**Hand-over note: visit to a site contractor, before any design work**

They move concrete blocks, kerbs and machine parts over building sites where a forklift cannot go. Today that is done with hand trolleys, and people get hurt. They need a battery-driven, four-wheel robot platform for heavy loads, led by one person on foot with a radio remote.

**What it must do**
- Carry 400 kg, strapped down, with the load's centre up to 200 mm above the load surface.
- Drive on paving, gravel and ramps of 15 %, and turn on the spot on paving, all fully loaded.
- Keep up with a walker: at least 4.5 km/h. Work 3 hours on a charge.
- Stop within 1 m from full speed, loaded, down the ramp. There must be a stop control on the vehicle and one on the remote.
- Stand still on the ramp if the power fails, yet be towable with a flat battery.
- Light the way ahead.

**What it must fit**
- Gates and hoist cages: at most 1.15 m wide and 1.25 m long.
- Load surface at least 0.9 x 0.45 m, flat, and no higher than 700 mm. Their own fixtures bolt to it with M8 screws.
- At least 120 mm of ground clearance under the body.
- At most 230 kg empty. The site crane lifts it empty on a four-leg sling with M12 swivel eye bolts, its legs up to 45 degrees from upright.
- It stays outdoors in rain and mud: IP55.

**Making it**
We expect 24 a year. Our own sheet-metal and machining shop builds it. At that number there will be no moulds or dies, and our edge tumbler takes nothing longer than 300 mm.

# The design

## What 400 kg asks of each wheel

I plan for 200 kg empty, so 600 kg in all.

- Level: 600 x 9.81 / 4 = 1,471 N a wheel. On uneven ground two diagonal wheels take 2,943 N each.
- Ramp of 15 %: 873 N along the slope, or 45 N m a wheel on 410 mm tyres, before rolling resistance.
- Turning on the spot is harder, because the wheels scrape sideways. With grip 0.8, a wheelbase of 552 and 948 between diagonal wheel centres: 0.8 x 1,471 x 552 / 948 x 0.205 = 140 N m. On two diagonal wheels it is 280 N m.

The turn sizes the drive: 140 N m lasting, 300 N m peak.

## Turning without steering gear

| Choice | Taken | Alternative | Why it loses |
|---|---|---|---|
| Steering | Four fixed wheels, skid-steered | Four swivelling wheels | Four more drives and pivots out in the mud, and cables that flex at every wheel |
| Wheels | Twin tyres, 321 and 450 from the middle | Single tyres | On two diagonal wheels one tyre would carry 300 kg of its 350, and sink deeper in mud |
| Drive | A gearmotor at each wheel | One motor a side, with chains | Shares torque better, but chains need tension and oil inside a sealed hull |
| Lifting points | Threads flush in the deck | Eyes on the hull's bevels | The deck's overhang is in the sling's way |

## A sealed box between the wheels

The hull is 760 long and 485 wide, with its floor at 136. Two thick side plates carry the wheels; one bent 6 mm sheet makes nose, floor and tail. A 15 mm top frame and two bulkheads stiffen it. All are welded, located by rebates and tabs. The battery lies low between the bulkheads.

The deck is 1,000 x 550 x 25, with its top at 614. Its load passes through two spacers and the lid's rim into the frame and side plates. Pockets leave a 6 mm skin on ribs 25 wide. With half the payload on its very end: 1,962 N x 0.26 m = 510 N m on a modulus of 14,700 mm³, or 35 MPa.

## One cartridge per wheel

Motor, reducer, brake and bearings form one unit that slides in through a 112 mm bore.

- **Torque:** 3.2 N m x 50 x 0.9 = 144 N m lasting, 7 x 50 x 0.9 = 315 peak. The reducer is rated 160 and 320.
- **Speed:** 3,300 rpm / 50 = 66 rpm, or 5.1 km/h.
- **Bearings:** two 32008 taper rollers back to back, load centres 72 apart, keep wheel loads off the reducer.
- **Axle:** the worst case is 2,943 N on the outer tyre alone plus 0.8 x 2,943 x 771 / 948 = 1,900 N of side force at the ground in a turn. At the keyway's end, 125 inboard of that tyre, this makes 758 N m on 5,360 mm³: 141 MPa. Quenched and tempered 42CrMo4 takes that easily.
- **Brake:** spring-applied, 4 N m x 50 = 200 N m at the wheel, against 45 on the ramp.

## Stopping without standing on the nose

With the load's centre 200 over the deck, the common centre lies 644 high. The rear wheels lift at 600 x 9.81 x 276 / 644 = 2,520 N. An emergency stop therefore has the drives brake with 120 N m a wheel, 2,340 N in all. After 1 s a safety relay opens the contactors and shuts the brakes. Down the ramp the rear wheels go light and slip. At grip 0.8 the front pair gives 1,170 N and the rear pair 0.8 x 800 = 640 N, so the robot slows with (1,810 - 873) / 600 = 1.56 m/s² and needs 0.64 m plus reaction.

A chopper feeds braking energy into two resistors seated on the side plates. The mushroom button and the aerial stand on a bracket behind the deck, clear of cargo. For towing, a key switch lifts the brakes from a standby battery or an outside 24 V supply.

## Lifting from a flat deck

Four M12 steel inserts sit 0.5 below the deck's top at ±150 and ±205, in the solid bands over the spacers. I rate them for 240 kg on one diagonal pair at 45 degrees: 1,665 N a leg. The upward 1,177 N, 77 from the side plate's seam, and as much sideways at the eye's ring, 38.5 up, bend the band with at most 136 N m. At its thinnest, 70 x 20, that is 29 MPa. The eyes on the hull's bevels are for lashing only.

## What 24 a year allows

| Pieces | Material | Process | What it asks of the shape |
|---|---|---|---|
| Side plates, lid, deck, rear panel | 6061-T6 | Routed from plate | Corner radii for the cutter; edges of deck and panel chamfered there, as both are too long to tumble |
| Hull shell, bulkheads, battery tray, tail bracket | 5052-H32 | Laser, bent | One thickness, open bends |
| Top frame, control tray | 5052-H32 | Laser, then drilled and tapped | Flat outlines |
| Port covers; deck spacers | 5052-H32; 6061-T6 | Laser | Flat outlines |
| Battery straps | Stainless 304 | Laser, bent | Open bends |
| Battery bars; weld bosses | 6061-T6 | Sawn; turned | Bar sizes |
| Mudguards | 5052-H32, 5 mm | Laser, rolled, bent | Edges brushed by hand |
| Hatches, lamp feet | 6061-T6 | Milled | Plain outlines |
| Bearing housings, wheel adapters, hub caps, motor housings and shields | 6061-T6 | Turned, drilled on the mill | Round, two chuckings |
| Axles, bearing spacers, end washers | 42CrMo4 | Turned; axles and spacers ground | Relief beside ground seats |
| Rotor shafts, wheel collars | Stainless 303 | Turned; shafts ground | Bar sizes |
| Rim halves | S355, 3 mm | Spun | Split rim, bolted round its tyre |
| Gaskets, battery mat, strap pads | EPDM sheet and foam | Laser | Flat shapes |
| Control and encoder boards | FR4 | Etched, placed | Plain outlines |
| Cable combs | Acetal | Laser | Slots open to one side |

Bought: 4.00-8 tyres, motors' active parts, reducers, brakes, bearings, seals, a 51.2 V 40 Ah battery, two dual-channel drives, lamps, safety and radio units.

## Wires that never cross a joint

All cables stay on the frame. Motor leads rise through a comb on each bulkhead to the drive on its flange. Battery, drives, gearmotors, lamps and rear panel part at keyed plugs. Brakes and lamps have different plug series, so a swapped lead cannot feed a brake past the safety relay.

## Building it, and getting back in

1. Weld the hull, tap it, coat it.
2. Screw in the lashing eyes; fit resistors, drives and combs through the top.
3. Slide in the four cartridges; eight M10 screws hold each.
4. Lower in the battery, strap it, then fit the equipped control tray.
5. Close ports, rear panel and hatches.
6. Mount twin wheels, then mudguards, lid, deck and inserts.

Charging, two of the fuses and brake release are reached on the rear panel. The main fuse, the battery and the motor plugs need deck and lid off. I accept that for a clear deck and a sealed hull.

## Check against the brief

| Target | Verdict |
|---|---|
| 400 kg | Stresses above are low; load test to be done |
| Ramp 15 %, gravel | Ramp met: 45 N m plus rolling, of 144; gravel to be tested |
| Turn on the spot, loaded | 140 of 144 N m at grip 0.8 with 200 kg empty, but 145 with the 220 or so that the drawn pieces add up to, just over; to be tested. At grip 1 it takes 145 / 0.8 = 181 N m, over the lasting torque, so thermistors limit its time; on two diagonal wheels it would then take 362, over the peak. The motor must last at 3.5 N m: 3.5 x 50 x 0.9 = 158 N m. That is only 9 % over 145, so it must be tested in repeated turns, and its length checked against the 12 mm between facing gearmotors. For the diagonal case I ask the buyer whether rolling on until all four wheels bear, and turning there, will do |
| 4.5 km/h | Met: 5.1 |
| 3 hours | 2,048 Wh / 650 W = 3.1 h; to be tested |
| Stop within 1 m | 0.64 m of braking at grip 0.8, which leaves 0.25 s for the controls to react, and less with the brakes below, as the robot gains speed until they shut; to be tested |
| Stop controls | Vehicle met: mushroom button. The radio receiver has a stop contact; the hand-held remote is still to be chosen, with a stop button |
| Hold, and tow when flat | Hold met: brakes of 200 N m against 45, or 120 with the weaker springs below. Tow met in part: the key lifts the brakes, but there is no towing eye. The nose needs a towing jaw for a rigid bar, as the brakes are then open; the 6 mm sheet may need backing there |
| Light ahead | Two 20 W lamp bars; beam to be tested |
| 1.15 x 1.25 m | Met: 1.01 x 1.09 |
| Load surface, height | Met: 1.0 x 0.55 m at 614 |
| M8 fixtures | Met: 20 threads |
| Clearance 120 mm | Met: 136 |
| 230 kg empty | Planned at 200, but the drawn pieces add up to about 220; to be weighed |
| Crane lift, M12 | Rated 240 kg; proof load to be done |
| IP55 | To be tested |

Weak spots:
- The stop relies on the drives keeping to 120 N m. Instead, the safety relay must cut the drives and shut the brakes at once, with weaker springs, 2.4 N m x 50 = 120 N m a wheel, and linings rated for stops from full speed. Should reducer friction and lining scatter add half, the front pair gives 1,170 x 1.5 = 1,755 N, still short of the 2,520 that lifts the rear wheels, which slip as they go light.
- If the supply fails, the spring brakes shut at once with up to 3,900 N. The rear wheels then go light, and a badly strapped load can slide. The weaker springs bring this down to 2,340 N, and removable stop bars, set close against a load of any length, must hold it: 2,340 x 400 / 600 = 1,560 N.
- The lashing eyes can be mistaken for lifting eyes, so both need labels. The lashing eyes must also become flat loops that take a strap but no crane hook.

The model that follows has none of these changes yet. I won't release it before the stronger motors, the brakes and their relay, the stop bars, the strap loops and the towing jaw are in it and the buyer has answered.

design.py (build123d, millimetres) builds the pieces and their assembly, and ends with product, the parts list, where each made piece names the folder of its shop programs. Its other words: bodies: what moves as one, the first standing still; joins: how the copies of a body hold; joints: a tree, each at 0 in the pose drawn; couples: gears, screws, belts and cables; rolls: how it runs on the floor; cables: drawn only; order: each copy with the way it comes from, and how far; show: about six seconds of the product at work; along: threaded on before the wire is fixed; carries: the load of its use; yearly: how many are made in a year; spec: the ratings, loads, sizes and flows of such a product; drives: what moves each axis; tools: tool points with their payload; tolerances: datums, sizes and fits that matter, by piece. Part 1 of 4:

FILE: design.py
"""A skid-steered carrier for 400 kg on four driven twin wheels. The lamps look toward -y; its left side is +x."""
import math
from functools import cache

from build123d import *


# Axes
WHEELBASE = 552
TYRE_D = 410
AXLE_Y, AXLE_Z = WHEELBASE / 2, TYRE_D / 2
WHEEL_X = (321, 450)  # middles of the inner and the outer tyre
PAYLOAD_KG = 400
RATIO, WHEEL_RPM = 50, 66
RATED_NM, PEAK_NM = 140, 300  # at each wheel: a loaded turn on paving takes 140, and 280 on two diagonal wheels

# Hull
HULL_L, HULL_W, HULL_BOTTOM, HULL_TOP = 760, 485, 136, 562
HULL_BEVEL, HULL_EDGE_R = 52, 6
SIDE_T, SHELL_T, SHELL_BEND_R = 18.5, 6, 9
SKIM = 1.5  # faced off the side plates in the set-up that cuts the seals' grooves, so that these have one depth all round
REBATE, WELD_PLAY, BUTT_PLAY = 3, 0.3, 0.1  # shell, top frame and bulkheads sit so deep in the side plates
WELD_CHAMFER = 3  # on the side plates' top edge, for the seam that is dressed flush under the lid
SIDE_X = HULL_W / 2
INNER_X = SIDE_X - SIDE_T
SHELL_X = INNER_X + REBATE
FLOOR_Z = HULL_BOTTOM + SHELL_T
POCKET_L, POCKET_BOTTOM, POCKET_TOP, POCKET_DEEP, POCKET_R = 684, 162, 534, 8, 9
RIB_W, HATCH_SEAT_R, AXLE_SEAT_D = 16, 48, 160
FRAME_L, FRAME_T, OPENING_W, OPENING_L, OPENING_R = 590, 15, 375, 530, 15
EYE_X = 210  # eyes on the bevels, for the cargo's straps only
BOSS_HOLE, WELD_BOSS_D, WELD_BOSS_L, WELD_BOSS_TAP = 16, 22, 22, 15  # welded-in blind threads M8
BULKHEAD_Y, BULKHEAD_TOP, BULKHEAD_FLANGE, WELD_NOTCH = 150, 375, 114, 12  # Y: its face toward the battery
BULKHEAD_TAB_L, BULKHEAD_TAB_Z = 100, 260
BULKHEAD_WINDOW_X, BULKHEAD_WINDOW_Z, BULKHEAD_WINDOW = 156, 250, (84, 150)

# Covers
SEAL_T, SEAL_WASHER_T = 1, 1.2  # rubber washers as fitted and as sold
PORT_SEAL_T, PORT_RUBBER_T = 1.25, 1.5  # as fitted and as cut
HATCH_CORD, CORD_R, CORD_GROOVE_W, CORD_GROOVE_DEEP = 2, 32.75, 2.5, 1.6  # R: the groove's middle round each window
FOAM_W, FOAM_GROOVE_W = 7, 8  # the gaskets of lid and rear panel are glued into grooves
COVER_T = 3
PORT_X, PORT_Z, SMALL_PORT_Z = 142.5, 440, 461
LARGE_PORT = dict(d=72, circle=60, screws=8, opening=44)
SMALL_PORT = dict(d=58, circle=46, screws=6, opening=30)
HATCH_Y, HATCH_Z, HATCH_SPAN, HATCH_R, HATCH_T = 192, 493, 200, 46, 4  # SPAN: between the centres of its round ends
HATCH_SCREW_R, HATCH_PITCH, HATCH_WINDOW_R = 38, 25, 30
PAD_L, PAD_H, PAD_T, PAD_Z, PAD_SCREWS = 104, 36, 6, 482, 50
HATCH_PLUG_L, HATCH_PLUG_T = 76, 15  # block behind the pad that takes its threads
HATCH_TAP, PAD_TAP, LAMP_SOCKET_HOLE = 9, 18, 12.3
PAD_X = SIDE_X + HATCH_T + PAD_T

# Rear panel and tail bracket
PANEL_Z, PANEL_L, PANEL_H, PANEL_R, PANEL_T, PANEL_FLANGE = 360, 310, 150, 32, 6, 4
PANEL_RIM, PANEL_GROOVE_IN, PANEL_SCREW_IN = 24, 17, 8  # from its edge to the hull's window, the groove's middle and the screws
PANEL_FOAM_T, PANEL_GROOVE_DEEP, PANEL_PLAY, FITTING_PLAY = 3, 2, 0.3, 0.3
PANEL_FITTINGS = {  # x, y, thread; then the head's diameter and height, and the depth behind it
    "Isolator": (-90, 0, 30), "Converter fuse": (-25, 25, 22, 28, 16, 45), "Reset button": (-25, -25, 22, 27, 2.5, 30), "Charge fuse": (35, 25, 22, 28, 16, 45),
    "Charge socket": (35, -25, 24, 31, 10, 30), "Release switch": (95, 25, 22, 30, 9, 45), "Release socket": (95, -25, 16, 22, 10, 25)}
SEALING_WASHERS = {"Fitting": (22, 27), "Charge socket": (24, 31), "Release socket": (16, 22), "Isolator": (30, 40), "Gland": (12, 16), "Vent": (16, 24)}
TAIL_W, TAIL_T, TAIL_BEND_R, TAIL_BOTTOM, TAIL_TOP, TAIL_END, TAIL_R = 140, 8, 12, 440, 560, 590, 8
TAIL_SCREWS, TAIL_SCREW_Z = 100, 475
STATION_AT, AERIAL_AT = (30, 548), (-50, 565)  # behind the deck's end; the mushroom and the whip stand above the deck
STATION_W, STATION_BASE, STATION_H, STATION_WALL, STATION_HOLES, STATION_RISE, STATION_GLAND = 68, 27, 53, 2.5, (40, 54), 39, 28
AERIAL_D, AERIAL_FOOT, AERIAL_L, AERIAL_STUD = 24, 24, 200, 20

# Lid and deck
LID_L, LID_W, LID_T, LID_R, LID_EDGE, LID_GAP = 630, 480, 15, 12, 1, 2  # GAP: the top frame stands so far above the hull
LID_FOAM_T, LID_GROOVE_DEEP, LID_GROOVE, LID_TAP = 5, 3.3, (389, 542, 21), 10.5  # the gasket as cut; the groove's middle line
LID_Z = HULL_TOP + LID_GAP
FRAME_Z = LID_Z - FRAME_T
DOWEL_D, DOWEL_L, DOWEL_HOLE, DOWEL_DEEP = 8, 45, 8.5, 7  # they locate lid, spacers and deck
LID_SCREW_X, LID_SCREW_Y, LID_SCREW_PITCH, LID_COUNTERBORE = 206, 283, 103, (11, 8)
LID_POCKET, LID_POCKET_PITCH, LID_POCKET_DEEP = (150, 150), 165, 10
VENT_X, VENT_Y, VENT_D, VENT_H, VENT_THREAD, VENT_PITCH = 180, 76, 50, 6, 16, 1.5
SPACER_Y, SPACER_L, SPACER_W, SPACER_T, DECK_SCREW_PITCH = 205, 450, 70, 10, 36
DECK_L, DECK_W, DECK_T = 1000, 550, 25
DECK_Z = LID_Z + LID_T + SPACER_T
CHANNEL_W, CHANNEL_DEEP = 150, 5
DECK_CORNER, FIXTURE_SINK = 2, 9  # SINK: across the mouths of the fixture threads
DECK_RIB, DECK_POCKET_DEEP, MILLED_R = 25, 19, 12
DECK_ROWS = ((12.5, 170), (240, 345), (370, 475))  # pockets from the middle outward
LIFT_X, LIFT_THREAD = 150, 12  # four lifting points in the deck's top, beside its screws, for M12 swivel eye bolts to EN 1677-1
LIFT_KG, SLING_ANGLE = 240, 45  # their rating on one diagonal pair, and a sling's greatest angle from upright
INSERT_D, INSERT_PITCH, INSERT_L = 16, 1.5, 22  # the steel insert of a lifting point
INSERT_SUNK, INSERT_SINK = 0.5, 17  # SUNK: below the deck's top, on which the eye's collar seats; SINK: across its hole's mouths

# Mudguards and lamps
GUARD_TOP, GUARD_T, GUARD_R, GUARD_FLAT_Y, GUARD_SWEEP, GUARD_CORNER = 464, 5, 250, 272, 64, 38
GUARD_IN, GUARD_OUT = 269, 492
GUARD_WINDOW_X, GUARD_WINDOW_R = (297, 452), 25
GUARD_END_WINDOW, GUARD_MID_WINDOW_END, GUARD_BAR = (25, 46), 13, 60  # degrees along the roll; the bar at each tab
TAB_L, TAB_TOP, TAB_SCREW_Z = 100, 498, 483
TAB_BEND_R = 8
LAMP_X, LAMP_Y, LAMP_Z = 365, -426, 481  # middle of its face
LAMP_L, LAMP_H, LAMP_DEEP, LAMP_BEZEL, LAMP_CAP = 202, 61, 82, 8, 12
LAMP_WINDOW, LENS_D, LENS_PITCH = (158, 38), 36, 40
LAMP_CAVITY, REFLECTOR_DEEP = 24, 19.5
LAMP_SCREWS = [(x, z) for x in (-77, 77) for z in (-25, 25)] + [(-95, 0), (95, 0)]
LAMP_STEP_Y, LAMP_STEP_Z = 52, -11  # where the foot lies under the housing
LAMP_SEAT_ANGLE, LAMP_STUD_L, LAMP_STUD_IN = 19, 40, 14  # IN: its length in the foot
LAMP_PIVOT, LAMP_EAR_R, LAMP_EAR_T = (64, -21), 8, 4  # the lamp is aimed about it, and clamped by two screws
LAMP_FOOT_W, LAMP_FOOT_HEEL, LAMP_FOOT_TAP = 40, (24, 2), 9.5  # HEEL: its rear top corner, from the pivot
NUT_SAG = 0.08  # the lamp's nut bears with its rim in the hollow of the guard
LAMP_GLAND = (88, 12)  # where the lead leaves its back
LAMP_NOSE_L, LAMP_PLUG_L = 14, 44  # M12 connector in the front hatch

# Wheels: 3.00D-8 split rim, five holes on 130; the tyres run at 2 bar
RIM_T, RIM_BORE, RIM_BEAD_D, RIM_LIP_D, RIM_HALF_W, RIM_INSIDE = 3, 82, 202, 246, 51, 76
RIM_WELL_D, RIM_FLANGE_R, RIM_BEND_R = 195, 121, 9
WHEEL_CIRCLE, WHEEL_SCREWS, RIM_BOLT_CIRCLE = 130, 5, 166
VALVE_Z, VALVE_ANGLE, VALVE_HOLE = 18, 144, 11
COLLAR_D, COLLAR_T = 26, 8
TYRE_W, TREAD_DEEP, LUGS, GROOVE_PITCH = 110, 7, 40, 15
WHEEL_ANGLES = {"front left": 16, "rear left": -9, "rear right": 30, "front right": 54}
ADAPTER_D, ADAPTER_FLANGE, ADAPTER_WAIST, ADAPTER_RECESS_D, ADAPTER_SEAT = 154, 19, 68, 56, 95
WAIST_CHAMFER, CAP_TAP = 3, 10
PILOT_D, PILOT_IN, PILOT_OUT = 81.8, 7, 6
ADAPTER_X = WHEEL_X[0] + RIM_T - PILOT_IN
ADAPTER_L = WHEEL_X[1] - RIM_T + PILOT_OUT - ADAPTER_X
CAP_D, CAP_T, CAP_BORE, CAP_DEEP, CAP_FLOOR, CAP_CIRCLE, CAP_SCREWS = 81, 4, 51, 20, 3, 69, 12
END_WASHER_D, END_WASHER_T = 54, 12

# Wheel bearing unit; places are distances from the robot's middle
SPIGOT_D, SPIGOT_PLAY, BORE_LEAD, HOUSING_X, HOUSING_END = 112, 0.4, 1, 210, 315  # the play and the thick O-ring take up what welding does to the bore
FLANGE_D, FLANGE_T, FLANGE_FLAT, BARREL_D = 154, 14, 64, 84
FLANGE_CIRCLE, FLANGE_ANGLES = 134, range(-50, 231, 40)
O_RING_X, O_RING_BORE, O_RING_CORD, O_GROOVE_D, O_GROOVE_W = 234, 105, 3.5, 106.5, 4.8
TAPER_BORE, TAPER_OD, TAPER_T, TAPER_CUP = 40, 68, 19, 14.5  # ISO 355 bearing 32008
TAPER_ROLLER, TAPER_ROLLERS, TAPER_ANGLE, TAPER_LEAN, TAPER_APEX, TAPER_MID = 6.6, 22, 13.86, 12.36, -114.3, 126.2
CUP_X, CUP_SHOULDER_D = (243, 285), 60  # backs of the inner and the outer cup
LIP_SEAL_D, LIP_SEAL_OD, LIP_SEAL_W, LIP_SEAL_BORE = 50, 72, 8, 8.5  # DIN 3760 AS
SEAL_LEAD = 2  # cone that leads the seal's lips onto their track
NUT_D, NUT_T, NUT_PITCH = 58, 11, 1.5  # self-locking shaft nut M40 x 1.5
STUB_X, SPLINE_END, AXLE_SHOULDER_X = 173, 206, 212
SPLINE_TEETH, SPLINE_BORE, SPLINE_D, SPLINE_W = 6, 28, 34, 7  # ISO 14, 6 x 28 x 34, centred on its flanks
SPLINE_FLOOR, SPLINE_CUTTER, SPLINE_FILLET = 12, 10, 1  # its gaps are milled; FLOOR: from the axis to the step beside each tooth
SPLINE_TIP_PLAY, SPLINE_FLANK_PLAY = 0.3, 0.08
SPACER_OD, SPACER_BORE = 46, 40.1  # between the cones
AXLE_END = ADAPTER_X + ADAPTER_SEAT - 1
AXLE_RELIEF_D, AXLE_RELIEF_W, AXLE_TAP = 37.6, 3, 28
SLIDE_FIT, PILOT_FIT, PRESS_FIT = 0.03, 0.05, 0.02  # play of a keyed hub and of a pilot; grip of a bearing on its shaft
CONE_PLAY = 0.02  # the inner cone slides on its seat
CUP_FIT = 0.06  # a cup keeps its grip in the aluminium at 70 C
REDUCER_PILOT_D, PILOT_BORE_END = 70, 226
HUB_KEY = dict(w=12, h=8, length=80, shaft=5, hub=3.3, x=365)  # DIN 6885 A, with the keyways' depths
INPUT_KEY = dict(w=5, h=5, length=16, shaft=3, hub=2.3, x=138.5)
BRAKE_KEY = dict(w=5, h=5, length=16, shaft=3, hub=2.3, x=43)

# Gearmotor
REDUCER_D, REDUCER_L, REDUCER_CIRCLE, REDUCER_SCREWS, REDUCER_TAP = 110, 88, 96, 8, 18
BONDED_SEAL = (6.7, 11, 1)
REDUCER_X = HOUSING_X - REDUCER_L
MOTOR_D, MOTOR_L, MOTOR_WALL, MOTOR_CIRCLE, MOTOR_SCREWS = 108, 56, 5.5, 98, 4
MOTOR_X = REDUCER_X - MOTOR_L
MOTOR_PILOT_D, MOTOR_PILOT_T, LEAD_NOTCH_W, LEAD_NOTCH_DEEP = 60, 7, 20, 11
LEAD_NOTCH_FLOOR, LEAD_NOTCH_R = 38, 5  # in the shield: the leads lie along the brake, and pass the hull's bore with it
PHASE_LEAD_D, LEAD_R, TIE_X, TIE_W, TIE_T, TIE_HEAD = 9, 48.2, 54, 4.8, 1.3, (8, 5.6, 7.9)
STATOR_OD, STATOR_ID, STACK, END_WINDING, STATOR_RIM, STATOR_SLOTS = 85, 63, 32, 5.5, 2.2, 18
AIR_GAP, MAGNET_BORE, MAGNET_OVER, POLES = 0.6, 51, 2, 20
STACK_X = 77.5  # inboard face of the stack
BOND = 0.05  # play of a bonded seat
FRONT_BEARING = dict(bore=17, od=35, w=10, x=116.5)  # 6003
REAR_BEARING = dict(bore=15, od=32, w=9, x=62)  # 6002
BOSS_D, SHIELD_T, SHIELD_PILOT, WAVE_H = 44, 8, 2, 1.6
WAVE_PRESS, HUB_PLAY = 0.3, 0.2  # the wave washer is drawn so far into its seat; play of the brake's hub
SHIELD_X = MOTOR_X - SHIELD_T
ROTOR_END_D, ROTOR_TAIL_D, ROTOR_X, ROTOR_END = 14, 12, 13.5, 148
CLIP_GROOVE_D, CLIP_GROOVE_W = 13.4, 1.1  # DIN 471 for 14
MAGNET_D, MAGNET_T = 6, 2.5
BRAKE_D, BRAKE_L, BRAKE_CIRCLE, BRAKE_FLANGE, BRAKE_DISC, BRAKE_PLATE, BRAKE_HUB_D, BRAKE_HUB_L = 87, 42.3, 72, 6, 6, 5, 24, 18
BRAKE_PLAY = 0.2  # each side of the disc, released
BRAKE_X = SHIELD_X - BRAKE_L
ENCODER_D, ENCODER_CIRCLE, STANDOFF_H, BOARD_T = 56, 46, 5, 1.6

# Battery and electrics
BATTERY_W, BATTERY_L, BATTERY_H = 300, 280, 200
BATTERY_SOCKET, BATTERY_SOCKET_H, BATTERY_WINDOW = (90, 113), 12, (96, 60)  # WINDOW: in the control tray, for the hand that pulls the plug
BATTERY_LUG, BATTERY_LUG_Z, LUG_PLAY = (30, 5, 20), 8, 2  # under the socket; it passes a notch in the tray's rear lip, so the pack seats one way round only
TRAY_T, TRAY_BEND_R, TRAY_LIP, TRAY_PLAY, MAT_T = 3, 4, 25, 1, 3
BATTERY_Z = FLOOR_Z + TRAY_T + MAT_T
BAR_W, BAR_T, BAR_L, BAR_X = 30, 15, 200, 172
STRAP_Y, STRAP_W, STRAP_T, STRAP_R, STRAP_FOOT = 70, 30, 3, 3, 184
STRAP_PAD_L, STRAP_PAD_X, STRAP_PAD_T, STRAP_GAP = 40, 122, 4, 3  # foam, as cut and as fitted
DRIVER_W, DRIVER_H, DRIVER_T, DRIVER_Y, DRIVER_HOLES = 200, 80, 30, 206, (214, 60)
COMB_W, COMB_Y, COMB_T, COMB_SCREWS = 130, (249, 283), 4, (110, 256)
COMB_SLOTS = {"Encoder": (7, 4), "Phase": (22, PHASE_LEAD_D), "Hall": (38, 4), "Brake": (50, 4)}  # x and diameter of a motor's leads
RESISTOR_L, RESISTOR_H, RESISTOR_T, RESISTOR_Z, RESISTOR_R, RESISTOR_HOLES, RESISTOR_TAP = 240, 100, 24, 290, 9, (200, 70), 12
RESISTOR_SEAT, RESISTOR_PLAY = 1.5, 0.5  # its pocket in the side plate, which takes its heat
BUFFER_X, BUFFER_Y, BUFFER_D, BUFFER_H, BUFFER_STUD = 152, 180, 20, 20, 10
SHELF_W, SHELF_L, SHELF_T, SHELF_R = 350, 324, 5, 8
SHELF_Z = BULKHEAD_TOP + BUFFER_H + SHELF_T  # top of the control tray
BOARD_W, BOARD_L, BOARD_AT, BOARD_HOLES, BOARD_STANDOFF = 130, 100, (-102, -95), (120, 90), 10
FOOT_T = 4
STUD_H = 10
PLUGS = {"Power": (34, 16, 22), "Phase": (30, 12, 20), "Hall": (18, 7, 12), "Encoder": (13, 7, 12), "CAN": (9, 7, 12), "Battery": (60, 26, 56), "Panel": (100, 18, 24)}  # length, width, height
PLUG_IN, PLUG_PLAY, PANEL_PLUG_Y = 8, 0.1, 11
SOCKET_WALL, LATCH_W, LATCH_T, LATCH_L, CATCH, CATCH_Z = 4, 14, 1.5, 24, 0.8, 4  # the battery plug's latch; CATCH_Z: from the socket's mouth to its rib's underside
DRIVER_SOCKETS = {"Power": [(0, -16)], "Phase": [(45, -16), (-45, -16)], "Hall": [(55, 24), (-55, 24)], "Encoder": [(30, 24), (-30, 24)], "CAN": [(82, -16)]}
RELAY_TERMINALS = ("first", "second", "precharge", "feedback", "charge", "supply", "panel", "chopper", "board", "stop", "radio")
UNITS = {  # length, width, height, distance of the two screws, and terminals as x, y, diameter
    "Converter": (84, 60, 32, 96, {"plus": (32, 0, 8), "minus": (16, 0, 8), "relay": (0, 0, 8), "standby": (-16, 0, 8), "board": (-32, 0, 8)}),
    "Brake chopper": (70, 36, 30, 82, {"bus": (-26, 0, 10), "right": (-8, 0, 9), "alarm": (8, 0, 6), "left": (26, 0, 9)}),
    "Distribution block": (100, 60, 24, 112, {"plus": (38, 18, 14), "front plus": (12, 18, 10), "rear plus": (-12, 18, 10), "chopper": (-36, 18, 10), "minus": (38, -18, 14),
                                              "front minus": (18, -18, 10), "rear minus": (0, -18, 10), "converter": (-18, -18, 8), "charge": (-36, -18, 8)}),
    "Contactor": (54, 54, 58, 68, {"in": (14, 0, 14), "out": (-14, 0, 14), "coil": (0, 18, 6), "mirror": (0, -18, 6)}),
    "Precharge resistor": (50, 16, 16, 62, {"in": (18, 0, 5), "out": (-18, 0, 5)}),
    "Relay": (40, 30, 36, 52, {"in": (12, -7, 7), "out": (-12, -7, 7), "coil": (12, 7, 6), "mirror": (-12, 7, 6)}),
    "Main fuse": (96, 36, 24, 108, {"in": (32, 0, 14), "out": (-32, 0, 14)}),
    "Safety relay": (100, 45, 70, 112, {name: (40 - 16 * (k // 2), 12 - 24 * (k % 2), 8) for k, name in enumerate(RELAY_TERMINALS)}),
    "Radio receiver": (70, 50, 24, 82, {"stop": (-24, 10, 7), "board": (-24, -10, 7), "aerial": (26, 12, 7)}),
    "Standby battery": (100, 50, 45, 112, {"converter": (36, -12, 8), "relay": (36, 12, 6), "panel": (0, 12, 9)}),
    "Panel socket": (110, 50, 24, 122, {"switched": (44, -14, 14), "battery": (26, -14, 14), "charge plus": (12, -14, 7), "charge minus": (2, -14, 7), "pilot": (-8, -14, 6),
                                        "converter": (-17, -14, 7), "safety": (-27, -14, 7), "standby": (-37, -14, 8), "release": (-47, -14, 7)}),
}
UNIT_PLACES = {  # on the control tray: x, y, turn
    "Converter-1": (5, -103, 90), "Brake chopper-1": (90, -141, 0), "Distribution block-1": (105, -88, 0), "Contactor-1": (141, -10, 90), "Contactor-2": (79, -10, 90),
    "Precharge resistor-1": (36, -10, 90), "Relay-1": (4, -10, 90), "Relay-2": (24, 68, 90), "Main fuse-1": (106, 55, 0), "Safety relay-1": (-58, 78, 0), "Radio receiver-1": (-148, 100, 90),
    "Standby battery-1": (-95, 10, 0), "Panel socket-1": (-35, 133, 0),
}
TIE_HOLE, TIE_POINTS = 6, [(x, y) for x in (-166, -22) for y in (-32, 42)] + [(160, 100), (160, 135), (160, -140)]  # the tray's leads are laced to them
BOARD_PLUGS = {"front right brake": (-45, -43), "front left brake": (-27, -43), "right lamp": (-9, -43), "left lamp": (9, -43), "front can": (32, -43), "supply": (56, -20),
               "rear right brake": (-45, 43), "rear left brake": (-28, 43), "radio": (-6, 43), "rear can": (17, 43), "battery can": (37, 43), "safety": (56, 12), "release": (-57, 0)}
LAMP_HEADER_H = 8.5  # the lamps' leads end at the mouths of their Micro-Fit headers

# Standard fasteners
PITCH = {3: 0.5, 4: 0.7, 5: 0.8, 6: 1, 8: 1.25, 10: 1.5, 12: 1.75}
TAP_DRILL = {3: 2.5, 4: 3.3, 5: 4.2, 6: 5, 8: 6.8, 10: 8.5, 12: 10.2, 16: 14.5}
CLEAR = {3: 3.4, 4: 4.5, 5: 5.5, 6: 6.6, 8: 9, 10: 11, 12: 13}
CAP_HEAD = {3: (5.5, 2.5), 4: (7, 3), 5: (8.5, 4), 6: (10, 5), 8: (13, 6), 10: (16, 8), 12: (18, 10)}  # head, key
LOCK_NUT = {6: (10, 5.2, 7), 8: (13, 6.8, 9.2)}  # flats, hexagon, height
SINK_D = 22.4  # ISO 10642 M10
EDGE = 0.5  # lead-in chamfers
BREAK = 0.3  # on cut edges that a hand meets

UP, DOWN = (Align.CENTER, Align.CENTER, Align.MIN), (Align.CENTER, Align.CENTER, Align.MAX)
SIDES = (1, -1)


def polar(radius, angle):
    return radius * math.cos(math.radians(angle)), radius * math.sin(math.radians(angle))


def ring_of(circle, count, start=0):
    return [polar(circle / 2, start + 360 * k / count) for k in range(count)]


def corners_of(width, length):
    return [(sx * width / 2, sy * length / 2) for sx in SIDES for sy in SIDES]


def around(centres, points):
    return [(cx + x, cy + y) for cx, cy in centres for x, y in points]


def at_height(points, z):
    return [(x, y, z) for x, y in points]


# Hole patterns
HATCH_CENTRES = [(s * HATCH_Y, HATCH_Z) for s in SIDES]
AXLE_CENTRES = [(s * AXLE_Y, AXLE_Z) for s in SIDES]
HATCH_HOLES = [(x, s * HATCH_SCREW_R) for s in SIDES for x in range(-HATCH_SPAN // 2, HATCH_SPAN // 2 + 1, HATCH_PITCH)]
HATCH_HOLES += [(s * (HATCH_SPAN / 2 + polar(HATCH_SCREW_R, a)[0]), polar(HATCH_SCREW_R, a)[1]) for s in SIDES for a in (-45, 0, 45)]
PAD_HOLES = [(s * PAD_SCREWS / 2, TAB_SCREW_Z - HATCH_Z) for s in SIDES]
FLANGE_HOLES = [polar(FLANGE_CIRCLE / 2, a) for a in FLANGE_ANGLES]
PORTS = [((PORT_X, PORT_Z), LARGE_PORT), ((-PORT_X, PORT_Z), LARGE_PORT), ((0, SMALL_PORT_Z), SMALL_PORT)]
PORT_HOLES = [p for centre, port in PORTS for p in around([centre], ring_of(port["circle"], port["screws"], 90))]
PANEL_HOLES = [(k * (PANEL_L / 2 - PANEL_R) / 1.5, s * (PANEL_H / 2 - PANEL_SCREW_IN)) for s in SIDES for k in (-1.5, -0.5, 0.5, 1.5)] + corners_of(PANEL_L - 2 * PANEL_SCREW_IN, PANEL_H - 2 * PANEL_R - 20)
LID_HOLES = [(k * LID_SCREW_PITCH, s * LID_SCREW_Y) for s in SIDES for k in range(-2, 3)] + [(s * LID_SCREW_X, k * LID_SCREW_PITCH * 1.2) for s in SIDES for k in (-1, 0, 1)]
SPACER_HOLES = corners_of(2 * LID_SCREW_X, DECK_SCREW_PITCH)
DECK_HOLES = around([(0, s * SPACER_Y) for s in SIDES], SPACER_HOLES)
DOWELS = corners_of(2 * LID_SCREW_X, 2 * SPACER_Y)
DECK_COLUMN = CHANNEL_W + DECK_RIB
FIXTURE_HOLES = [(k * DECK_COLUMN / 2, y) for k in (-3, -1, 1, 3) for y in (0, *(s * v for s in SIDES for v in (SPACER_Y, DECK_ROWS[1][1] + DECK_RIB / 2)))]
LIFT_POINTS = corners_of(2 * LIFT_X, 2 * SPACER_Y)  # they drain through the spacers' slots
VENTS = [(VENT_X, s * VENT_Y) for s in SIDES]
WHEEL_HOLES = ring_of(WHEEL_CIRCLE, WHEEL_SCREWS)
RIM_BOLT_HOLES = ring_of(RIM_BOLT_CIRCLE, WHEEL_SCREWS, 180 / WHEEL_SCREWS)
CAP_HOLES = ring_of(CAP_CIRCLE, CAP_SCREWS, 15)
REDUCER_HOLES = ring_of(REDUCER_CIRCLE, REDUCER_SCREWS)
MOTOR_HOLES = ring_of(MOTOR_CIRCLE, MOTOR_SCREWS, 45)
BRAKE_HOLES = ring_of(BRAKE_CIRCLE, 3, -90)
ENCODER_HOLES = ring_of(ENCODER_CIRCLE, 3, -90)
BUFFERS = corners_of(2 * BUFFER_X, 2 * BUFFER_Y)
BOARD_POSTS = around([BOARD_AT], corners_of(*BOARD_HOLES))
UNIT_HOLES = [p for name, (x, y, turn) in UNIT_PLACES.items() for p in around([(x, y)], ring_of(UNITS[name[:-2]][3], 2, turn))]
STRAP_HOLES = corners_of(2 * BAR_X, 2 * STRAP_Y)
COMB_HOLES = [(s * COMB_SCREWS[0] / 2, COMB_SCREWS[1]) for s in SIDES]
DRIVER_SCREWS = around([(0, DRIVER_Y)], corners_of(*DRIVER_HOLES))
RESISTOR_SCREWS = around([(0, RESISTOR_Z)], corners_of(*RESISTOR_HOLES))
STATION_SCREWS = around([STATION_AT], corners_of(*STATION_HOLES))
EYE_SEATS = [Location((sx * EYE_X, sy * (HULL_L - HULL_BEVEL) / 2, HULL_TOP - HULL_BEVEL / 2), (-45 * sy, 0, 90)) for sx in SIDES for sy in SIDES]
TAIL_SEATS = [Location((s * TAIL_SCREWS / 2, HULL_L / 2, TAIL_SCREW_Z), (-90, 0, 0)) for s in SIDES]
GLAND_SEATS = [Location((x, (HULL_L - HULL_BEVEL) / 2, HULL_TOP - HULL_BEVEL / 2), (-45, 0, 0)) for x, _ in (STATION_AT, AERIAL_AT)]
FRONT_WALL = Plane.XZ.offset(HULL_L / 2)
REAR_WALL = Plane((0, HULL_L / 2, PANEL_Z), x_dir=(-1, 0, 0), z_dir=(0, 1, 0))


def sink(d, depth):
    """A hole down from each current place."""
    Cylinder(d / 2, depth, align=DOWN, mode=Mode.SUBTRACT)


def tap_blind(d, depth):
    """A thread at its major diameter, with the core hole running on below it."""
    sink(d, depth)
    sink(TAP_DRILL[d], depth + 2 * PITCH[d])


def broken_corners(points):
    """Each corner, given as (diameter, z) or (diameter, z, chamfer), as its one or two points of radius and z."""
    plain = [Vector(p[0] / 2, p[1]) for p in points]
    return [[at + (q - at).normalized() * p[2] for q in (before, after)] if len(p) > 2 else [at]
            for p, at, before, after in zip(points, plain, plain[-1:] + plain, plain[1:] + plain)]


def section(*points):
    """A half section for turning about z."""
    with BuildSketch(Plane.XZ) as half:
        Polygon(*[(v.X, v.Y) for corner in broken_corners(points) for v in corner], align=None)
    return half.sketch


def cut_sheet(outline, thickness):
    with BuildPart() as sheet:
        extrude(outline, amount=thickness)
    return sheet.part


# ---------------------------------------------------------------- Hull
def hull_outline(inset=0):
    """The hull from the side: length along x, height above the floor along y."""
    a, b = HULL_L / 2, HULL_L / 2 - HULL_BEVEL
    half = [(b, HULL_BOTTOM), (a, HULL_BOTTOM + HULL_BEVEL), (a, HULL_TOP - HULL_BEVEL), (b, HULL_TOP)]
    with BuildSketch() as outline:
        Polygon(*half, *[(-x, y) for x, y in half[::-1]], align=None)
        fillet(outline.vertices(), SHELL_BEND_R + SHELL_T)
        if inset:
            offset(amount=-inset)
    return outline.sketch


def side_pockets():
    """The sunk fields between hatch seats, ribs and axle seats."""
    with BuildSketch() as fields:
        with Locations((0, POCKET_BOTTOM)):
            Rectangle(POCKET_L, HATCH_Z - HATCH_SEAT_R - POCKET_BOTTOM, align=(Align.CENTER, Align.MIN))
            Rectangle(2 * HATCH_Y - HATCH_SPAN, POCKET_TOP - POCKET_BOTTOM, align=(Align.CENTER, Align.MIN))
        with Locations(*HATCH_CENTRES):
            SlotCenterToCenter(HATCH_SPAN, 2 * HATCH_SEAT_R, mode=Mode.SUBTRACT)
        with Locations(*AXLE_CENTRES):
            Circle(AXLE_SEAT_D / 2, mode=Mode.SUBTRACT)
            Rectangle(AXLE_SEAT_D, AXLE_SEAT_D / 2, align=(Align.CENTER, Align.MAX), mode=Mode.SUBTRACT)
        for hatch, axle in zip(HATCH_CENTRES, AXLE_CENTRES):
            SlotCenterPoint((Vector(hatch) + Vector(axle)) / 2, axle, RIB_W, mode=Mode.SUBTRACT)
    return Sketch([offset(offset(field, -POCKET_R), POCKET_R).face() for field in fields.faces()])


def side_land():
    """What the rebate leaves of the inner face: the shell lies round it, the top frame on it."""
    with BuildSketch() as land:
        add(hull_outline(SHELL_T + WELD_PLAY))
        with Locations((0, FRAME_Z)):
            Rectangle(HULL_L, FRAME_T, align=(Align.CENTER, Align.MIN), mode=Mode.SUBTRACT)
    return land.sketch


def tab_slots():
    wide = SHELL_T + 2 * WELD_PLAY
    with BuildSketch() as slots:
        with Locations(*[(s * (BULKHEAD_Y + SHELL_T / 2), BULKHEAD_TAB_Z) for s in SIDES]):
            SlotCenterToCenter(BULKHEAD_TAB_L, wide, rotation=90)
    return slots.sketch


def resistor_seat():
    with BuildSketch() as seat:
        with Locations((0, RESISTOR_Z)):
            RectangleRounded(RESISTOR_L + 2 * RESISTOR_PLAY, RESISTOR_H + 2 * RESISTOR_PLAY, RESISTOR_R)
    return seat.sketch


def hatch_windows():
    with BuildSketch() as windows:
        with Locations(*HATCH_CENTRES):
            SlotCenterToCenter(HATCH_SPAN, 2 * HATCH_WINDOW_R)
    return windows.sketch


def cord_line():
    with BuildSketch() as line:
        SlotCenterToCenter(HATCH_SPAN, 2 * CORD_R)
    return line.wire()


def make_side_plate():
    """Inner face on z = 0; the same plate serves both sides."""
    fields = side_pockets()
    with BuildPart() as plate:
        extrude(hull_outline(), amount=SIDE_T)
        fillet(plate.edges().group_by(Axis.Z)[-1], HULL_EDGE_R)
        extrude(Pos(0, 0, SIDE_T) * fields, amount=POCKET_DEEP, dir=(0, 0, -1), mode=Mode.SUBTRACT)
        with BuildSketch():  # rebate and slots that locate the welded pieces
            add(hull_outline(-1))
            add(side_land(), mode=Mode.SUBTRACT)
            add(tab_slots())
        extrude(amount=REBATE, mode=Mode.SUBTRACT)
        with Locations(Location((0, HULL_TOP, REBATE), (45, 0, 0))):
            Box(HULL_L, WELD_CHAMFER * math.sqrt(2), WELD_CHAMFER * math.sqrt(2), mode=Mode.SUBTRACT)
        extrude(resistor_seat(), amount=RESISTOR_SEAT, mode=Mode.SUBTRACT)
        with Locations(*at_height(RESISTOR_SCREWS, SIDE_T)):
            sink(CLEAR[6], SIDE_T)
        extrude(hatch_windows(), amount=SIDE_T, mode=Mode.SUBTRACT)
        with BuildSketch(Plane.XY.offset(SIDE_T)):  # grooves of the hatches' seals
            with Locations(*HATCH_CENTRES):
                SlotCenterToCenter(HATCH_SPAN, 2 * CORD_R + CORD_GROOVE_W)
                SlotCenterToCenter(HATCH_SPAN, 2 * CORD_R - CORD_GROOVE_W, mode=Mode.SUBTRACT)
        extrude(amount=-CORD_GROOVE_DEEP, mode=Mode.SUBTRACT)
        with Locations(*at_height(AXLE_CENTRES, SIDE_T)):
            sink(SPIGOT_D, SIDE_T)
            Cone(SPIGOT_D / 2, SPIGOT_D / 2 + BORE_LEAD, BORE_LEAD, align=DOWN, mode=Mode.SUBTRACT)  # leads the O-ring in
        with Locations(*at_height(around(AXLE_CENTRES, FLANGE_HOLES), SIDE_T)):
            sink(10, SIDE_T)
        with Locations(*at_height(around(HATCH_CENTRES, HATCH_HOLES), SIDE_T)):
            tap_blind(4, HATCH_TAP)
    return plate.part


def panel_line(inset):
    """The rear panel's outline, that far in from its edge."""
    with BuildSketch() as line:
        RectangleRounded(PANEL_L - 2 * inset, PANEL_H - 2 * inset, PANEL_R - inset)
    return line.sketch


def make_hull_shell():
    """Nose, floor and tail in one bent sheet; it stands as in the robot."""
    with BuildPart() as shell:
        with BuildSketch(Plane.YZ):
            add(hull_outline())
            add(hull_outline(SHELL_T), mode=Mode.SUBTRACT)
            with Locations((0, HULL_TOP)):
                Rectangle(FRAME_L, 4 * SHELL_T, mode=Mode.SUBTRACT)
        extrude(amount=SHELL_X, both=True)
        with Locations(FRONT_WALL):
            for centre, port in PORTS:
                with Locations(centre):
                    sink(port["opening"], SHELL_T)
            with Locations(*PORT_HOLES):
                sink(4, SHELL_T)
        extrude(REAR_WALL * panel_line(PANEL_RIM), amount=-SHELL_T, mode=Mode.SUBTRACT)
        with Locations(REAR_WALL):
            with Locations(*PANEL_HOLES):
                sink(4, SHELL_T)
        with Locations(*EYE_SEATS, *TAIL_SEATS):
            sink(BOSS_HOLE, SHELL_T)
        with Locations(*GLAND_SEATS):
            sink(12, SHELL_T)
    return shell.part


WELD_BOSS = [(0, -WELD_BOSS_L), (WELD_BOSS_D, -WELD_BOSS_L, EDGE), (WELD_BOSS_D, -SHELL_T), (BOSS_HOLE - WELD_PLAY, -SHELL_T), (BOSS_HOLE - WELD_PLAY, 0, EDGE), (0, 0)]


def make_weld_boss():
    """It comes through the shell from inside, and is welded round its spigot, flush with z = 0."""
    with BuildPart() as boss:
        revolve(section(*WELD_BOSS), axis=Axis.Z)
        tap_blind(8, WELD_BOSS_TAP)
    return boss.part


def top_frame_outline():
    with BuildSketch() as outline:
        Rectangle(2 * (SHELL_X - WELD_PLAY), FRAME_L - 2 * BUTT_PLAY)
        RectangleRounded(OPENING_W, OPENING_L, OPENING_R, mode=Mode.SUBTRACT)
    return outline.sketch


def make_top_frame():
    with BuildPart() as frame:
        extrude(top_frame_outline(), amount=FRAME_T)
        with Locations(*at_height(LID_HOLES, FRAME_T)):
            tap_blind(6, LID_TAP)
        with Locations(*at_height(DECK_HOLES, FRAME_T)):
            sink(10, FRAME_T)
        with Locations(*at_height(DOWELS, FRAME_T)):
            sink(DOWEL_D - PRESS_FIT, FRAME_T)
    return frame.part


def bulkhead_cutouts():
    """Windows that lighten the web and notches that pass the hull's welds; y is the height above the floor."""
    with BuildSketch() as cuts:
        with Locations(*[(s * BULKHEAD_WINDOW_X, BULKHEAD_WINDOW_Z) for s in SIDES]):
            RectangleRounded(*BULKHEAD_WINDOW, 20)
        with Locations(*[(s * INNER_X, FLOOR_Z) for s in SIDES]):
            Circle(WELD_NOTCH)
    return cuts.sketch


def bulkhead_tabs():
    with BuildSketch() as tabs:
        with Locations(*[(s * (INNER_X + (REBATE - WELD_PLAY) / 2), BULKHEAD_TAB_Z) for s in SIDES]):
            Rectangle(REBATE - WELD_PLAY, BULKHEAD_TAB_L)
    return tabs.sketch


FLANGE_THREADS = {4: [(x, y - BULKHEAD_Y) for x, y in DRIVER_SCREWS + COMB_HOLES], 6: [(s * BUFFER_X, BUFFER_Y - BULKHEAD_Y) for s in SIDES]}


def make_bulkhead():
    """Its face toward the battery lies on y = 0; the flange, toward +y, carries a drive and the control tray's end."""
    with BuildPart() as wall:
        with BuildSketch(Plane.YZ) as profile:
            Polygon((0, FLOOR_Z), (SHELL_T, FLOOR_Z), (SHELL_T, BULKHEAD_TOP - SHELL_T), (BULKHEAD_FLANGE, BULKHEAD_TOP - SHELL_T), (BULKHEAD_FLANGE, BULKHEAD_TOP), (0, BULKHEAD_TOP), align=None)
            fillet(profile.vertices().sort_by_distance((0, BULKHEAD_TOP))[0], SHELL_BEND_R + SHELL_T)
            fillet(profile.vertices().sort_by_distance((SHELL_T, BULKHEAD_TOP - SHELL_T))[0], SHELL_BEND_R)
        extrude(amount=INNER_X, both=True)
        extrude(Plane.XZ * bulkhead_tabs(), amount=-SHELL_T)
        extrude(Plane.XZ * bulkhead_cutouts(), amount=-SHELL_T, mode=Mode.SUBTRACT)
        for d, places in FLANGE_THREADS.items():
            with Locations(*at_height(places, BULKHEAD_TOP)):
                sink(d, SHELL_T)
    return wall.part


# ---------------------------------------------------------------- Lid and deck
def lid_outline():
    with BuildSketch() as outline:
        RectangleRounded(LID_W, LID_L, LID_R)
    return outline.sketch


def lid_pockets():
    with BuildSketch() as pockets:
        with GridLocations(LID_POCKET_PITCH, LID_POCKET_PITCH, 2, 2):
            RectangleRounded(*LID_POCKET, MILLED_R)
    return pockets.sketch


def band(width, length, radius, wide):
    """A closed strip along a rounded rectangle."""
    with BuildSketch() as strip:
        RectangleRounded(width + wide, length + wide, radius + wide / 2)
        RectangleRounded(width - wide, length - wide, radius - wide / 2, mode=Mode.SUBTRACT)
    return strip.sketch


def make_lid():
    with BuildPart() as lid:
        extrude(lid_outline(), amount=LID_T)
        chamfer(lid.edges().group_by(Axis.Z)[-1], LID_EDGE)
        extrude(lid_pockets(), amount=LID_POCKET_DEEP, mode=Mode.SUBTRACT)
        extrude(band(*LID_GROOVE, FOAM_GROOVE_W), amount=LID_GROOVE_DEEP, mode=Mode.SUBTRACT)
        with Locations(*at_height(DOWELS, LID_T)):
            sink(DOWEL_HOLE, LID_T)
        with Locations(*at_height(LID_HOLES, LID_T)):
            sink(CLEAR[6], LID_T)
            sink(*LID_COUNTERBORE)
        with Locations(*at_height(DECK_HOLES, LID_T)):
            sink(CLEAR[10], LID_T)
        with Locations(*at_height(VENTS, LID_T)):
            sink(VENT_THREAD, LID_T)
    return lid.part


def make_lid_gasket():
    """Closed-cell EPDM, drawn as cut: it is squeezed by a third when the lid lies on the top frame."""
    return cut_sheet(band(*LID_GROOVE, FOAM_W), LID_FOAM_T)


def deck_spacer_outline():
    with BuildSketch() as outline:
        RectangleRounded(SPACER_L, SPACER_W, 8)
        with Locations(*SPACER_HOLES):
            Circle(CLEAR[10] / 2, mode=Mode.SUBTRACT)
        with GridLocations(2 * LID_SCREW_X, 0, 2, 1):
            Circle(DOWEL_HOLE / 2, mode=Mode.SUBTRACT)
        with GridLocations(SPACER_L * 0.4, 0, 2, 1):
            SlotOverall(SPACER_L * 0.34, SPACER_W / 2, mode=Mode.SUBTRACT)
    return outline.sketch


def make_deck_spacer():
    return cut_sheet(deck_spacer_outline(), SPACER_T)


def deck_pockets():
    with BuildSketch() as pockets:
        for near, far in DECK_ROWS:
            with GridLocations(DECK_COLUMN, near + far, 3, 2):
                RectangleRounded(CHANNEL_W, far - near, MILLED_R)
    return pockets.sketch


def deck_outline():
    with BuildSketch() as outline:
        RectangleRounded(DECK_W, DECK_L, DECK_CORNER)
    return outline.sketch


def make_deck():
    with BuildPart() as deck:
        extrude(deck_outline(), amount=DECK_T)
        chamfer(deck.edges().group_by(Axis.Z)[-1], EDGE)
        Box(CHANNEL_W, DECK_L, CHANNEL_DEEP, align=UP, mode=Mode.SUBTRACT)
        extrude(deck_pockets(), amount=DECK_POCKET_DEEP, mode=Mode.SUBTRACT)
        chamfer(deck.edges().group_by(Axis.Z)[0], BREAK)
        with Locations(*at_height(DECK_HOLES, DECK_T)):
            sink(CLEAR[10], DECK_T)
            Cone(CLEAR[10] / 2, SINK_D / 2, (SINK_D - CLEAR[10]) / 2, align=DOWN, mode=Mode.SUBTRACT)
        with Locations(*at_height(DOWELS, DOWEL_DEEP)):
            sink(DOWEL_HOLE, DOWEL_DEEP)
        for places, d, mouth in ((FIXTURE_HOLES, 8, FIXTURE_SINK), (LIFT_POINTS, INSERT_D, INSERT_SINK)):
            with Locations(*at_height(places, DECK_T)):
                sink(d, DECK_T)
            with Locations(*at_height(places, DECK_T), *[Location((x, y, 0), (180, 0, 0)) for x, y in places]):
                Cone(d / 2, mouth / 2, (mouth - d) / 2, align=DOWN, mode=Mode.SUBTRACT)
    return deck.part

def make_lifting_insert():
    """Its top lies on z = 0. The crane's eye is screwed in for a lift of the unladen robot, and taken out again to leave the deck flat."""
    with BuildPart() as insert:
        revolve(section((LIFT_THREAD, 0, EDGE), (LIFT_THREAD, -INSERT_L), (INSERT_D, -INSERT_L, EDGE), (INSERT_D, 0)), axis=Axis.Z)
    return insert.part


def make_lid_vent():
    """Membrane vent: head on z = 0."""
    with BuildPart() as vent:
        Cylinder(VENT_D / 2, VENT_H, align=UP)
        fillet(vent.edges().group_by(Axis.Z)[-1], 3)
        Cylinder(VENT_THREAD / 2, 12, align=DOWN)
        sink(9, 12)
        with Locations((0, 0, 1.5)):
            with PolarLocations(VENT_D / 2, 6):
                Box(8, 8, 1.2, mode=Mode.SUBTRACT)
    return vent.part


# ---------------------------------------------------------------- Hatches, ports, rear panel
def hatch_outline():
    with BuildSketch() as outline:
        SlotCenterToCenter(HATCH_SPAN, 2 * HATCH_R)
    return outline.sketch


def hatch_pad():
    with BuildSketch() as pad:
        with Locations((0, PAD_Z - HATCH_Z)):
            RectangleRounded(PAD_L, PAD_H, 6)
    return pad.sketch


def hatch_plug():
    with BuildSketch() as plug:
        RectangleRounded(HATCH_PLUG_L, 2 * HATCH_WINDOW_R - 1, 8)
    return plug.sketch


def make_hatch(socket=0):
    """socket: the end, along x, at which a lamp is plugged in."""
    with BuildPart() as hatch:
        extrude(hatch_outline(), amount=HATCH_T)
        chamfer(hatch.edges().group_by(Axis.Z)[-1], EDGE)
        extrude(hatch_pad(), amount=HATCH_T + PAD_T)
        chamfer(hatch.edges().group_by(Axis.Z)[-1], EDGE)
        extrude(hatch_plug(), amount=-HATCH_PLUG_T)
        with Locations(*at_height(HATCH_HOLES, HATCH_T)):
            sink(CLEAR[4], HATCH_T)
        with Locations(*at_height(PAD_HOLES, HATCH_T + PAD_T)):
            tap_blind(8, PAD_TAP)
        if socket:
            with Locations((socket * HATCH_SPAN / 2, 0, HATCH_T)):
                sink(LAMP_SOCKET_HOLE, HATCH_T)
    return hatch.part


def make_left_front_hatch():
    return make_hatch(-1)


def make_right_front_hatch():
    return make_hatch(1)


def make_hatch_seal():
    """An O-ring as it lies in its groove; the hatch squeezes it by a fifth."""
    path = cord_line()
    with BuildPart() as seal:
        with BuildSketch(Plane(path @ 0, z_dir=path % 0)):
            Circle(HATCH_CORD / 2)
        sweep(path=path)
    return seal.part


def port_outline(port, gasket=False):
    with BuildSketch() as outline:
        Circle(port["d"] / 2)
        with Locations(*ring_of(port["circle"], port["screws"], 90)):
            Circle(CLEAR[4] / 2, mode=Mode.SUBTRACT)
        if gasket:
            Circle(port["opening"] / 2, mode=Mode.SUBTRACT)
    return outline.sketch


def make_large_port_cover():
    return cut_sheet(port_outline(LARGE_PORT), COVER_T)


def make_small_port_cover():
    return cut_sheet(port_outline(SMALL_PORT), COVER_T)


def make_large_port_gasket():
    return cut_sheet(port_outline(LARGE_PORT, gasket=True), PORT_RUBBER_T)


def make_small_port_gasket():
    return cut_sheet(port_outline(SMALL_PORT, gasket=True), PORT_RUBBER_T)


PANEL_GROOVE = (PANEL_L - 2 * PANEL_GROOVE_IN, PANEL_H - 2 * PANEL_GROOVE_IN, PANEL_R - PANEL_GROOVE_IN)


def make_rear_panel():
    """Its flange lies on the hull at z = 0; its middle stands in the window and locates it."""
    with BuildPart() as panel:
        extrude(panel_line(0), amount=PANEL_FLANGE)
        chamfer(panel.edges().group_by(Axis.Z)[0], BREAK)
        extrude(panel_line(PANEL_RIM + PANEL_PLAY), amount=PANEL_FLANGE - PANEL_T)
        chamfer(panel.edges().group_by(Axis.Z)[0] + panel.edges().group_by(Axis.Z)[-1], EDGE)
        extrude(band(*PANEL_GROOVE, FOAM_GROOVE_W), amount=PANEL_GROOVE_DEEP, mode=Mode.SUBTRACT)
        with Locations(*at_height(PANEL_HOLES, PANEL_FLANGE)):
            sink(CLEAR[4], PANEL_FLANGE)
        for x, y, d, *_ in PANEL_FITTINGS.values():
            with Locations((x, y, PANEL_FLANGE)):
                sink(d + FITTING_PLAY, PANEL_T)
    return panel.part


def make_panel_gasket():
    """Closed-cell EPDM, drawn as cut: it is squeezed by a third when the panel lies on the hull."""
    return cut_sheet(band(*PANEL_GROOVE, FOAM_W), PANEL_FOAM_T)


def make_tail_bracket():
    """It carries the stop button and the aerial out from under the deck; it stands as in the robot."""
    wall, under = HULL_L / 2, TAIL_TOP - TAIL_T
    with BuildPart() as bracket:
        with BuildSketch(Plane.YZ) as profile:
            Polygon((wall, TAIL_BOTTOM), (wall + TAIL_T, TAIL_BOTTOM), (wall + TAIL_T, under), (TAIL_END, under), (TAIL_END, TAIL_TOP), (wall, TAIL_TOP), align=None)
            fillet(profile.vertices().sort_by_distance((wall, TAIL_TOP))[0], TAIL_BEND_R + TAIL_T)
            fillet(profile.vertices().sort_by_distance((wall + TAIL_T, under))[0], TAIL_BEND_R)
        extrude(amount=TAIL_W / 2, both=True)
        fillet(bracket.edges().filter_by(Axis.Z).group_by(Axis.Y)[-1] + bracket.edges().filter_by(Axis.Y).group_by(Axis.Z)[0], TAIL_R)
        with Locations(*[seat * Pos(0, 0, TAIL_T) for seat in TAIL_SEATS]):
            sink(CLEAR[8], TAIL_T)
        with Locations((*AERIAL_AT, TAIL_TOP)):
            sink(CLEAR[8], TAIL_T)
        with Locations(*at_height(STATION_SCREWS, TAIL_TOP)):
            sink(4, TAIL_T)
    return bracket.part


# ---------------------------------------------------------------- Mudguards and lamps
def guard_run(degrees):
    """From the guard's middle to that angle of its roll, along the middle of the sheet."""
    return GUARD_FLAT_Y + math.radians(degrees) * (GUARD_R - GUARD_T / 2)


def on_guard(run, rise=0):
    """y and z of the guard's upper face at that run, rise above it."""
    angle = math.degrees(max(abs(run) - GUARD_FLAT_Y, 0) / (GUARD_R - GUARD_T / 2))
    z, y = polar(GUARD_R + rise, angle)
    return math.copysign(min(abs(run), GUARD_FLAT_Y) + y, run), GUARD_TOP - GUARD_R + z


GUARD_WINDOWS = [(GUARD_BAR / 2 - HATCH_Y, HATCH_Y - GUARD_BAR / 2)]
GUARD_WINDOWS += [sorted((s * a, s * b)) for s in SIDES for a, b in ((HATCH_Y + GUARD_BAR / 2, guard_run(GUARD_MID_WINDOW_END)), map(guard_run, GUARD_END_WINDOW))]
LAMP_SEATS = [Location((LAMP_X, *on_guard(s * guard_run(LAMP_SEAT_ANGLE))), (-s * LAMP_SEAT_ANGLE, 0, 0)) for s in (-1, 1)]
TAB_HOLES = around(HATCH_CENTRES, PAD_HOLES)


def guard_band(start, end, x0, x1, corner, over=0):
    """A strip of the guard's surface between two runs, with round corners."""
    runs = [start, *(v for v in (-GUARD_FLAT_Y, GUARD_FLAT_Y) if start < v < end), end]
    rises = (over, -GUARD_T - over)
    with BuildPart() as band:
        with BuildSketch(Plane.YZ.offset(x0)):
            with BuildLine():
                for rise in rises:
                    for a, b in zip(runs, runs[1:]):
                        if abs(a + b) / 2 > GUARD_FLAT_Y:
                            ThreePointArc(on_guard(a, rise), on_guard((a + b) / 2, rise), on_guard(b, rise))
                        else:
                            Line(on_guard(a, rise), on_guard(b, rise))
                for run in (start, end):
                    Line(*[on_guard(run, rise) for rise in rises])
            make_face()
        extrude(amount=x1 - x0, dir=(1, 0, 0))
        fillet(band.edges().filter_by(lambda e: abs(e.length - GUARD_T - 2 * over) < 0.01), corner)
    return band.part


def cut_edges(sheet, thickness):
    """Where the narrow cut faces of a bent sheet meet its two sides."""
    cuts = [face for face in sheet.faces() if 2 * face.area < thickness * sum(edge.length for edge in face.edges())]
    return [edge for face in cuts for edge in face.edges() if abs(edge.length - thickness) > 0.01]


def make_mudguard():
    """The left one, as it stands; turned round it is the right one."""
    tip = guard_run(GUARD_SWEEP)
    under = GUARD_TOP - GUARD_T
    with BuildPart() as guard:
        add(guard_band(-tip, tip, GUARD_IN, GUARD_OUT, GUARD_CORNER))
        for start, end in GUARD_WINDOWS:
            add(guard_band(start, end, *GUARD_WINDOW_X, GUARD_WINDOW_R, over=1), mode=Mode.SUBTRACT)
        for y, _ in HATCH_CENTRES:
            with BuildSketch(Plane.XZ.offset(-y)) as tab:
                Polygon((GUARD_IN, under), (GUARD_IN, GUARD_TOP), (PAD_X + GUARD_T, GUARD_TOP), (PAD_X + GUARD_T, TAB_TOP), (PAD_X, TAB_TOP), (PAD_X, under), align=None)
                fillet(tab.vertices().sort_by_distance((PAD_X, under))[0], TAB_BEND_R + GUARD_T)
                fillet(tab.vertices().sort_by_distance((PAD_X + GUARD_T, GUARD_TOP))[0], TAB_BEND_R)
            extrude(amount=TAB_L / 2, both=True)
        fillet(guard.edges().filter_by(Axis.X).group_by(Axis.Z)[-1], GUARD_T)
        chamfer(cut_edges(guard.part, GUARD_T), BREAK)  # brushed on both sides
        with Locations(*LAMP_SEATS):
            Cylinder(CLEAR[8] / 2, 3 * GUARD_T, mode=Mode.SUBTRACT)
        with Locations(Plane.YZ.offset(PAD_X + GUARD_T)):
            with Locations(*TAB_HOLES):
                sink(CLEAR[8], GUARD_T)
    return guard.part


def lamp_side():
    """The lamp from its end: depth along x, height along y."""
    top = LAMP_H / 2
    with BuildSketch() as side:
        with BuildLine():
            Polyline((LAMP_DEEP, LAMP_STEP_Z), (LAMP_STEP_Y, LAMP_STEP_Z), (LAMP_STEP_Y, 9 - top), (LAMP_STEP_Y - 16, -top), (LAMP_BEZEL, -top), (LAMP_BEZEL, top), (LAMP_DEEP - LAMP_H / 2 + LAMP_STEP_Z, top))
            TangentArc((LAMP_DEEP - LAMP_H / 2 + LAMP_STEP_Z, top), (LAMP_DEEP, LAMP_STEP_Z), tangent=(1, 0))
        make_face()
    return side.sketch


def lens_outline():
    """Its rim lies behind the bezel."""
    with BuildSketch(Plane.XZ.offset(-2)) as outline:
        RectangleRounded(LAMP_WINDOW[0] + 5, LAMP_WINDOW[1] + 5, 5)
    return outline.sketch


LAMP_SOLE = Pos(-LAMP_X, -LAMP_Y, -LAMP_Z) * LAMP_SEATS[0]
REFLECTOR_FACE = Plane.XZ.offset(REFLECTOR_DEEP - LAMP_CAVITY)


def make_lamp_housing():
    """Face on y = 0: bezel, finned extrusion, end caps, the lead's gland, and the two ears that straddle its foot."""
    body = LAMP_L / 2 - LAMP_CAP
    with BuildPart() as lamp:
        extrude(Plane.YZ * lamp_side(), amount=LAMP_L / 2, both=True)
        fillet((lamp.edges().group_by(Axis.X)[0] + lamp.edges().group_by(Axis.X)[-1]).filter_by(lambda e: e.center().Y > LAMP_BEZEL + 1 and e.center().Z > 0), 6)
        with BuildSketch(Plane.XZ):
            RectangleRounded(LAMP_L + 2, LAMP_H + 1, 12)
        extrude(amount=-LAMP_BEZEL)
        with Locations(*[Location((0, LAMP_DEEP - LAMP_H / 2 + LAMP_STEP_Z, LAMP_STEP_Z), (a, 0, 0)) * Pos(0, LAMP_H / 2 - LAMP_STEP_Z, 0) for a in range(12, 100, 12)]):
            Box(2 * body, 22, 3.5, mode=Mode.SUBTRACT)  # between the cooling fins
        with BuildSketch(Plane.XZ):
            RectangleRounded(*LAMP_WINDOW, 3)
        extrude(amount=-LAMP_CAVITY, mode=Mode.SUBTRACT)
        extrude(lens_outline(), amount=-2, mode=Mode.SUBTRACT)
        with Locations(Plane.XZ):
            with Locations(*LAMP_SCREWS):
                sink(4, 10)
        with Locations(*[Location((s * LAMP_L / 2, y, z), (0, 90 * s, 0)) for s in SIDES for y, z in ((17, 22), (33, 16), (34, 0), (33, -14))]):
            sink(5, 3)  # the end caps' sunk screws
        with Locations(Location((0, *LAMP_GLAND), (-90, 0, 0))):
            Cylinder(7, 28, align=DOWN)
        with BuildSketch(*[Plane.YZ.offset(s * (LAMP_FOOT_W + LAMP_EAR_T) / 2) for s in SIDES]):
            with Locations(LAMP_PIVOT):
                Circle(LAMP_EAR_R)
                Rectangle(2 * LAMP_EAR_R, LAMP_STEP_Z - LAMP_PIVOT[1], align=(Align.CENTER, Align.MIN))
                Circle(CLEAR[5] / 2, mode=Mode.SUBTRACT)
        extrude(amount=LAMP_EAR_T / 2, both=True)
    return lamp.part


LAMP_AXIS = Pos(0, *LAMP_PIVOT) * Plane.YZ.location
FOOT_SOLE = LAMP_AXIS.inverse() * LAMP_SOLE


def lamp_foot_outline():
    """From its side, about the pivot; its sole is hollowed to the guard's roll."""
    heel_x, heel_y = LAMP_FOOT_HEEL
    with BuildSketch() as outline:
        Polygon((-LAMP_EAR_R, LAMP_EAR_R), (-LAMP_EAR_R, -heel_x), (heel_x, -heel_x), (heel_x, heel_y), (LAMP_EAR_R / 2, LAMP_EAR_R), align=None)
        fillet(outline.vertices().sort_by_distance((-LAMP_EAR_R, LAMP_EAR_R))[0], LAMP_EAR_R)
        with Locations((FOOT_SOLE * Pos(0, 0, -GUARD_R)).position):
            Circle(GUARD_R, mode=Mode.SUBTRACT)
    return outline.sketch


def make_lamp_foot():
    with BuildPart() as foot:
        extrude(lamp_foot_outline(), amount=LAMP_FOOT_W / 2, both=True)
        with Locations(Pos(0, 0, LAMP_FOOT_W / 2), Rot(180, 0, 0) * Pos(0, 0, LAMP_FOOT_W / 2)):
            tap_blind(5, LAMP_FOOT_TAP)
        with Locations(FOOT_SOLE):
            Cylinder(4, 2 * LAMP_STUD_L, mode=Mode.SUBTRACT)
    return foot.part
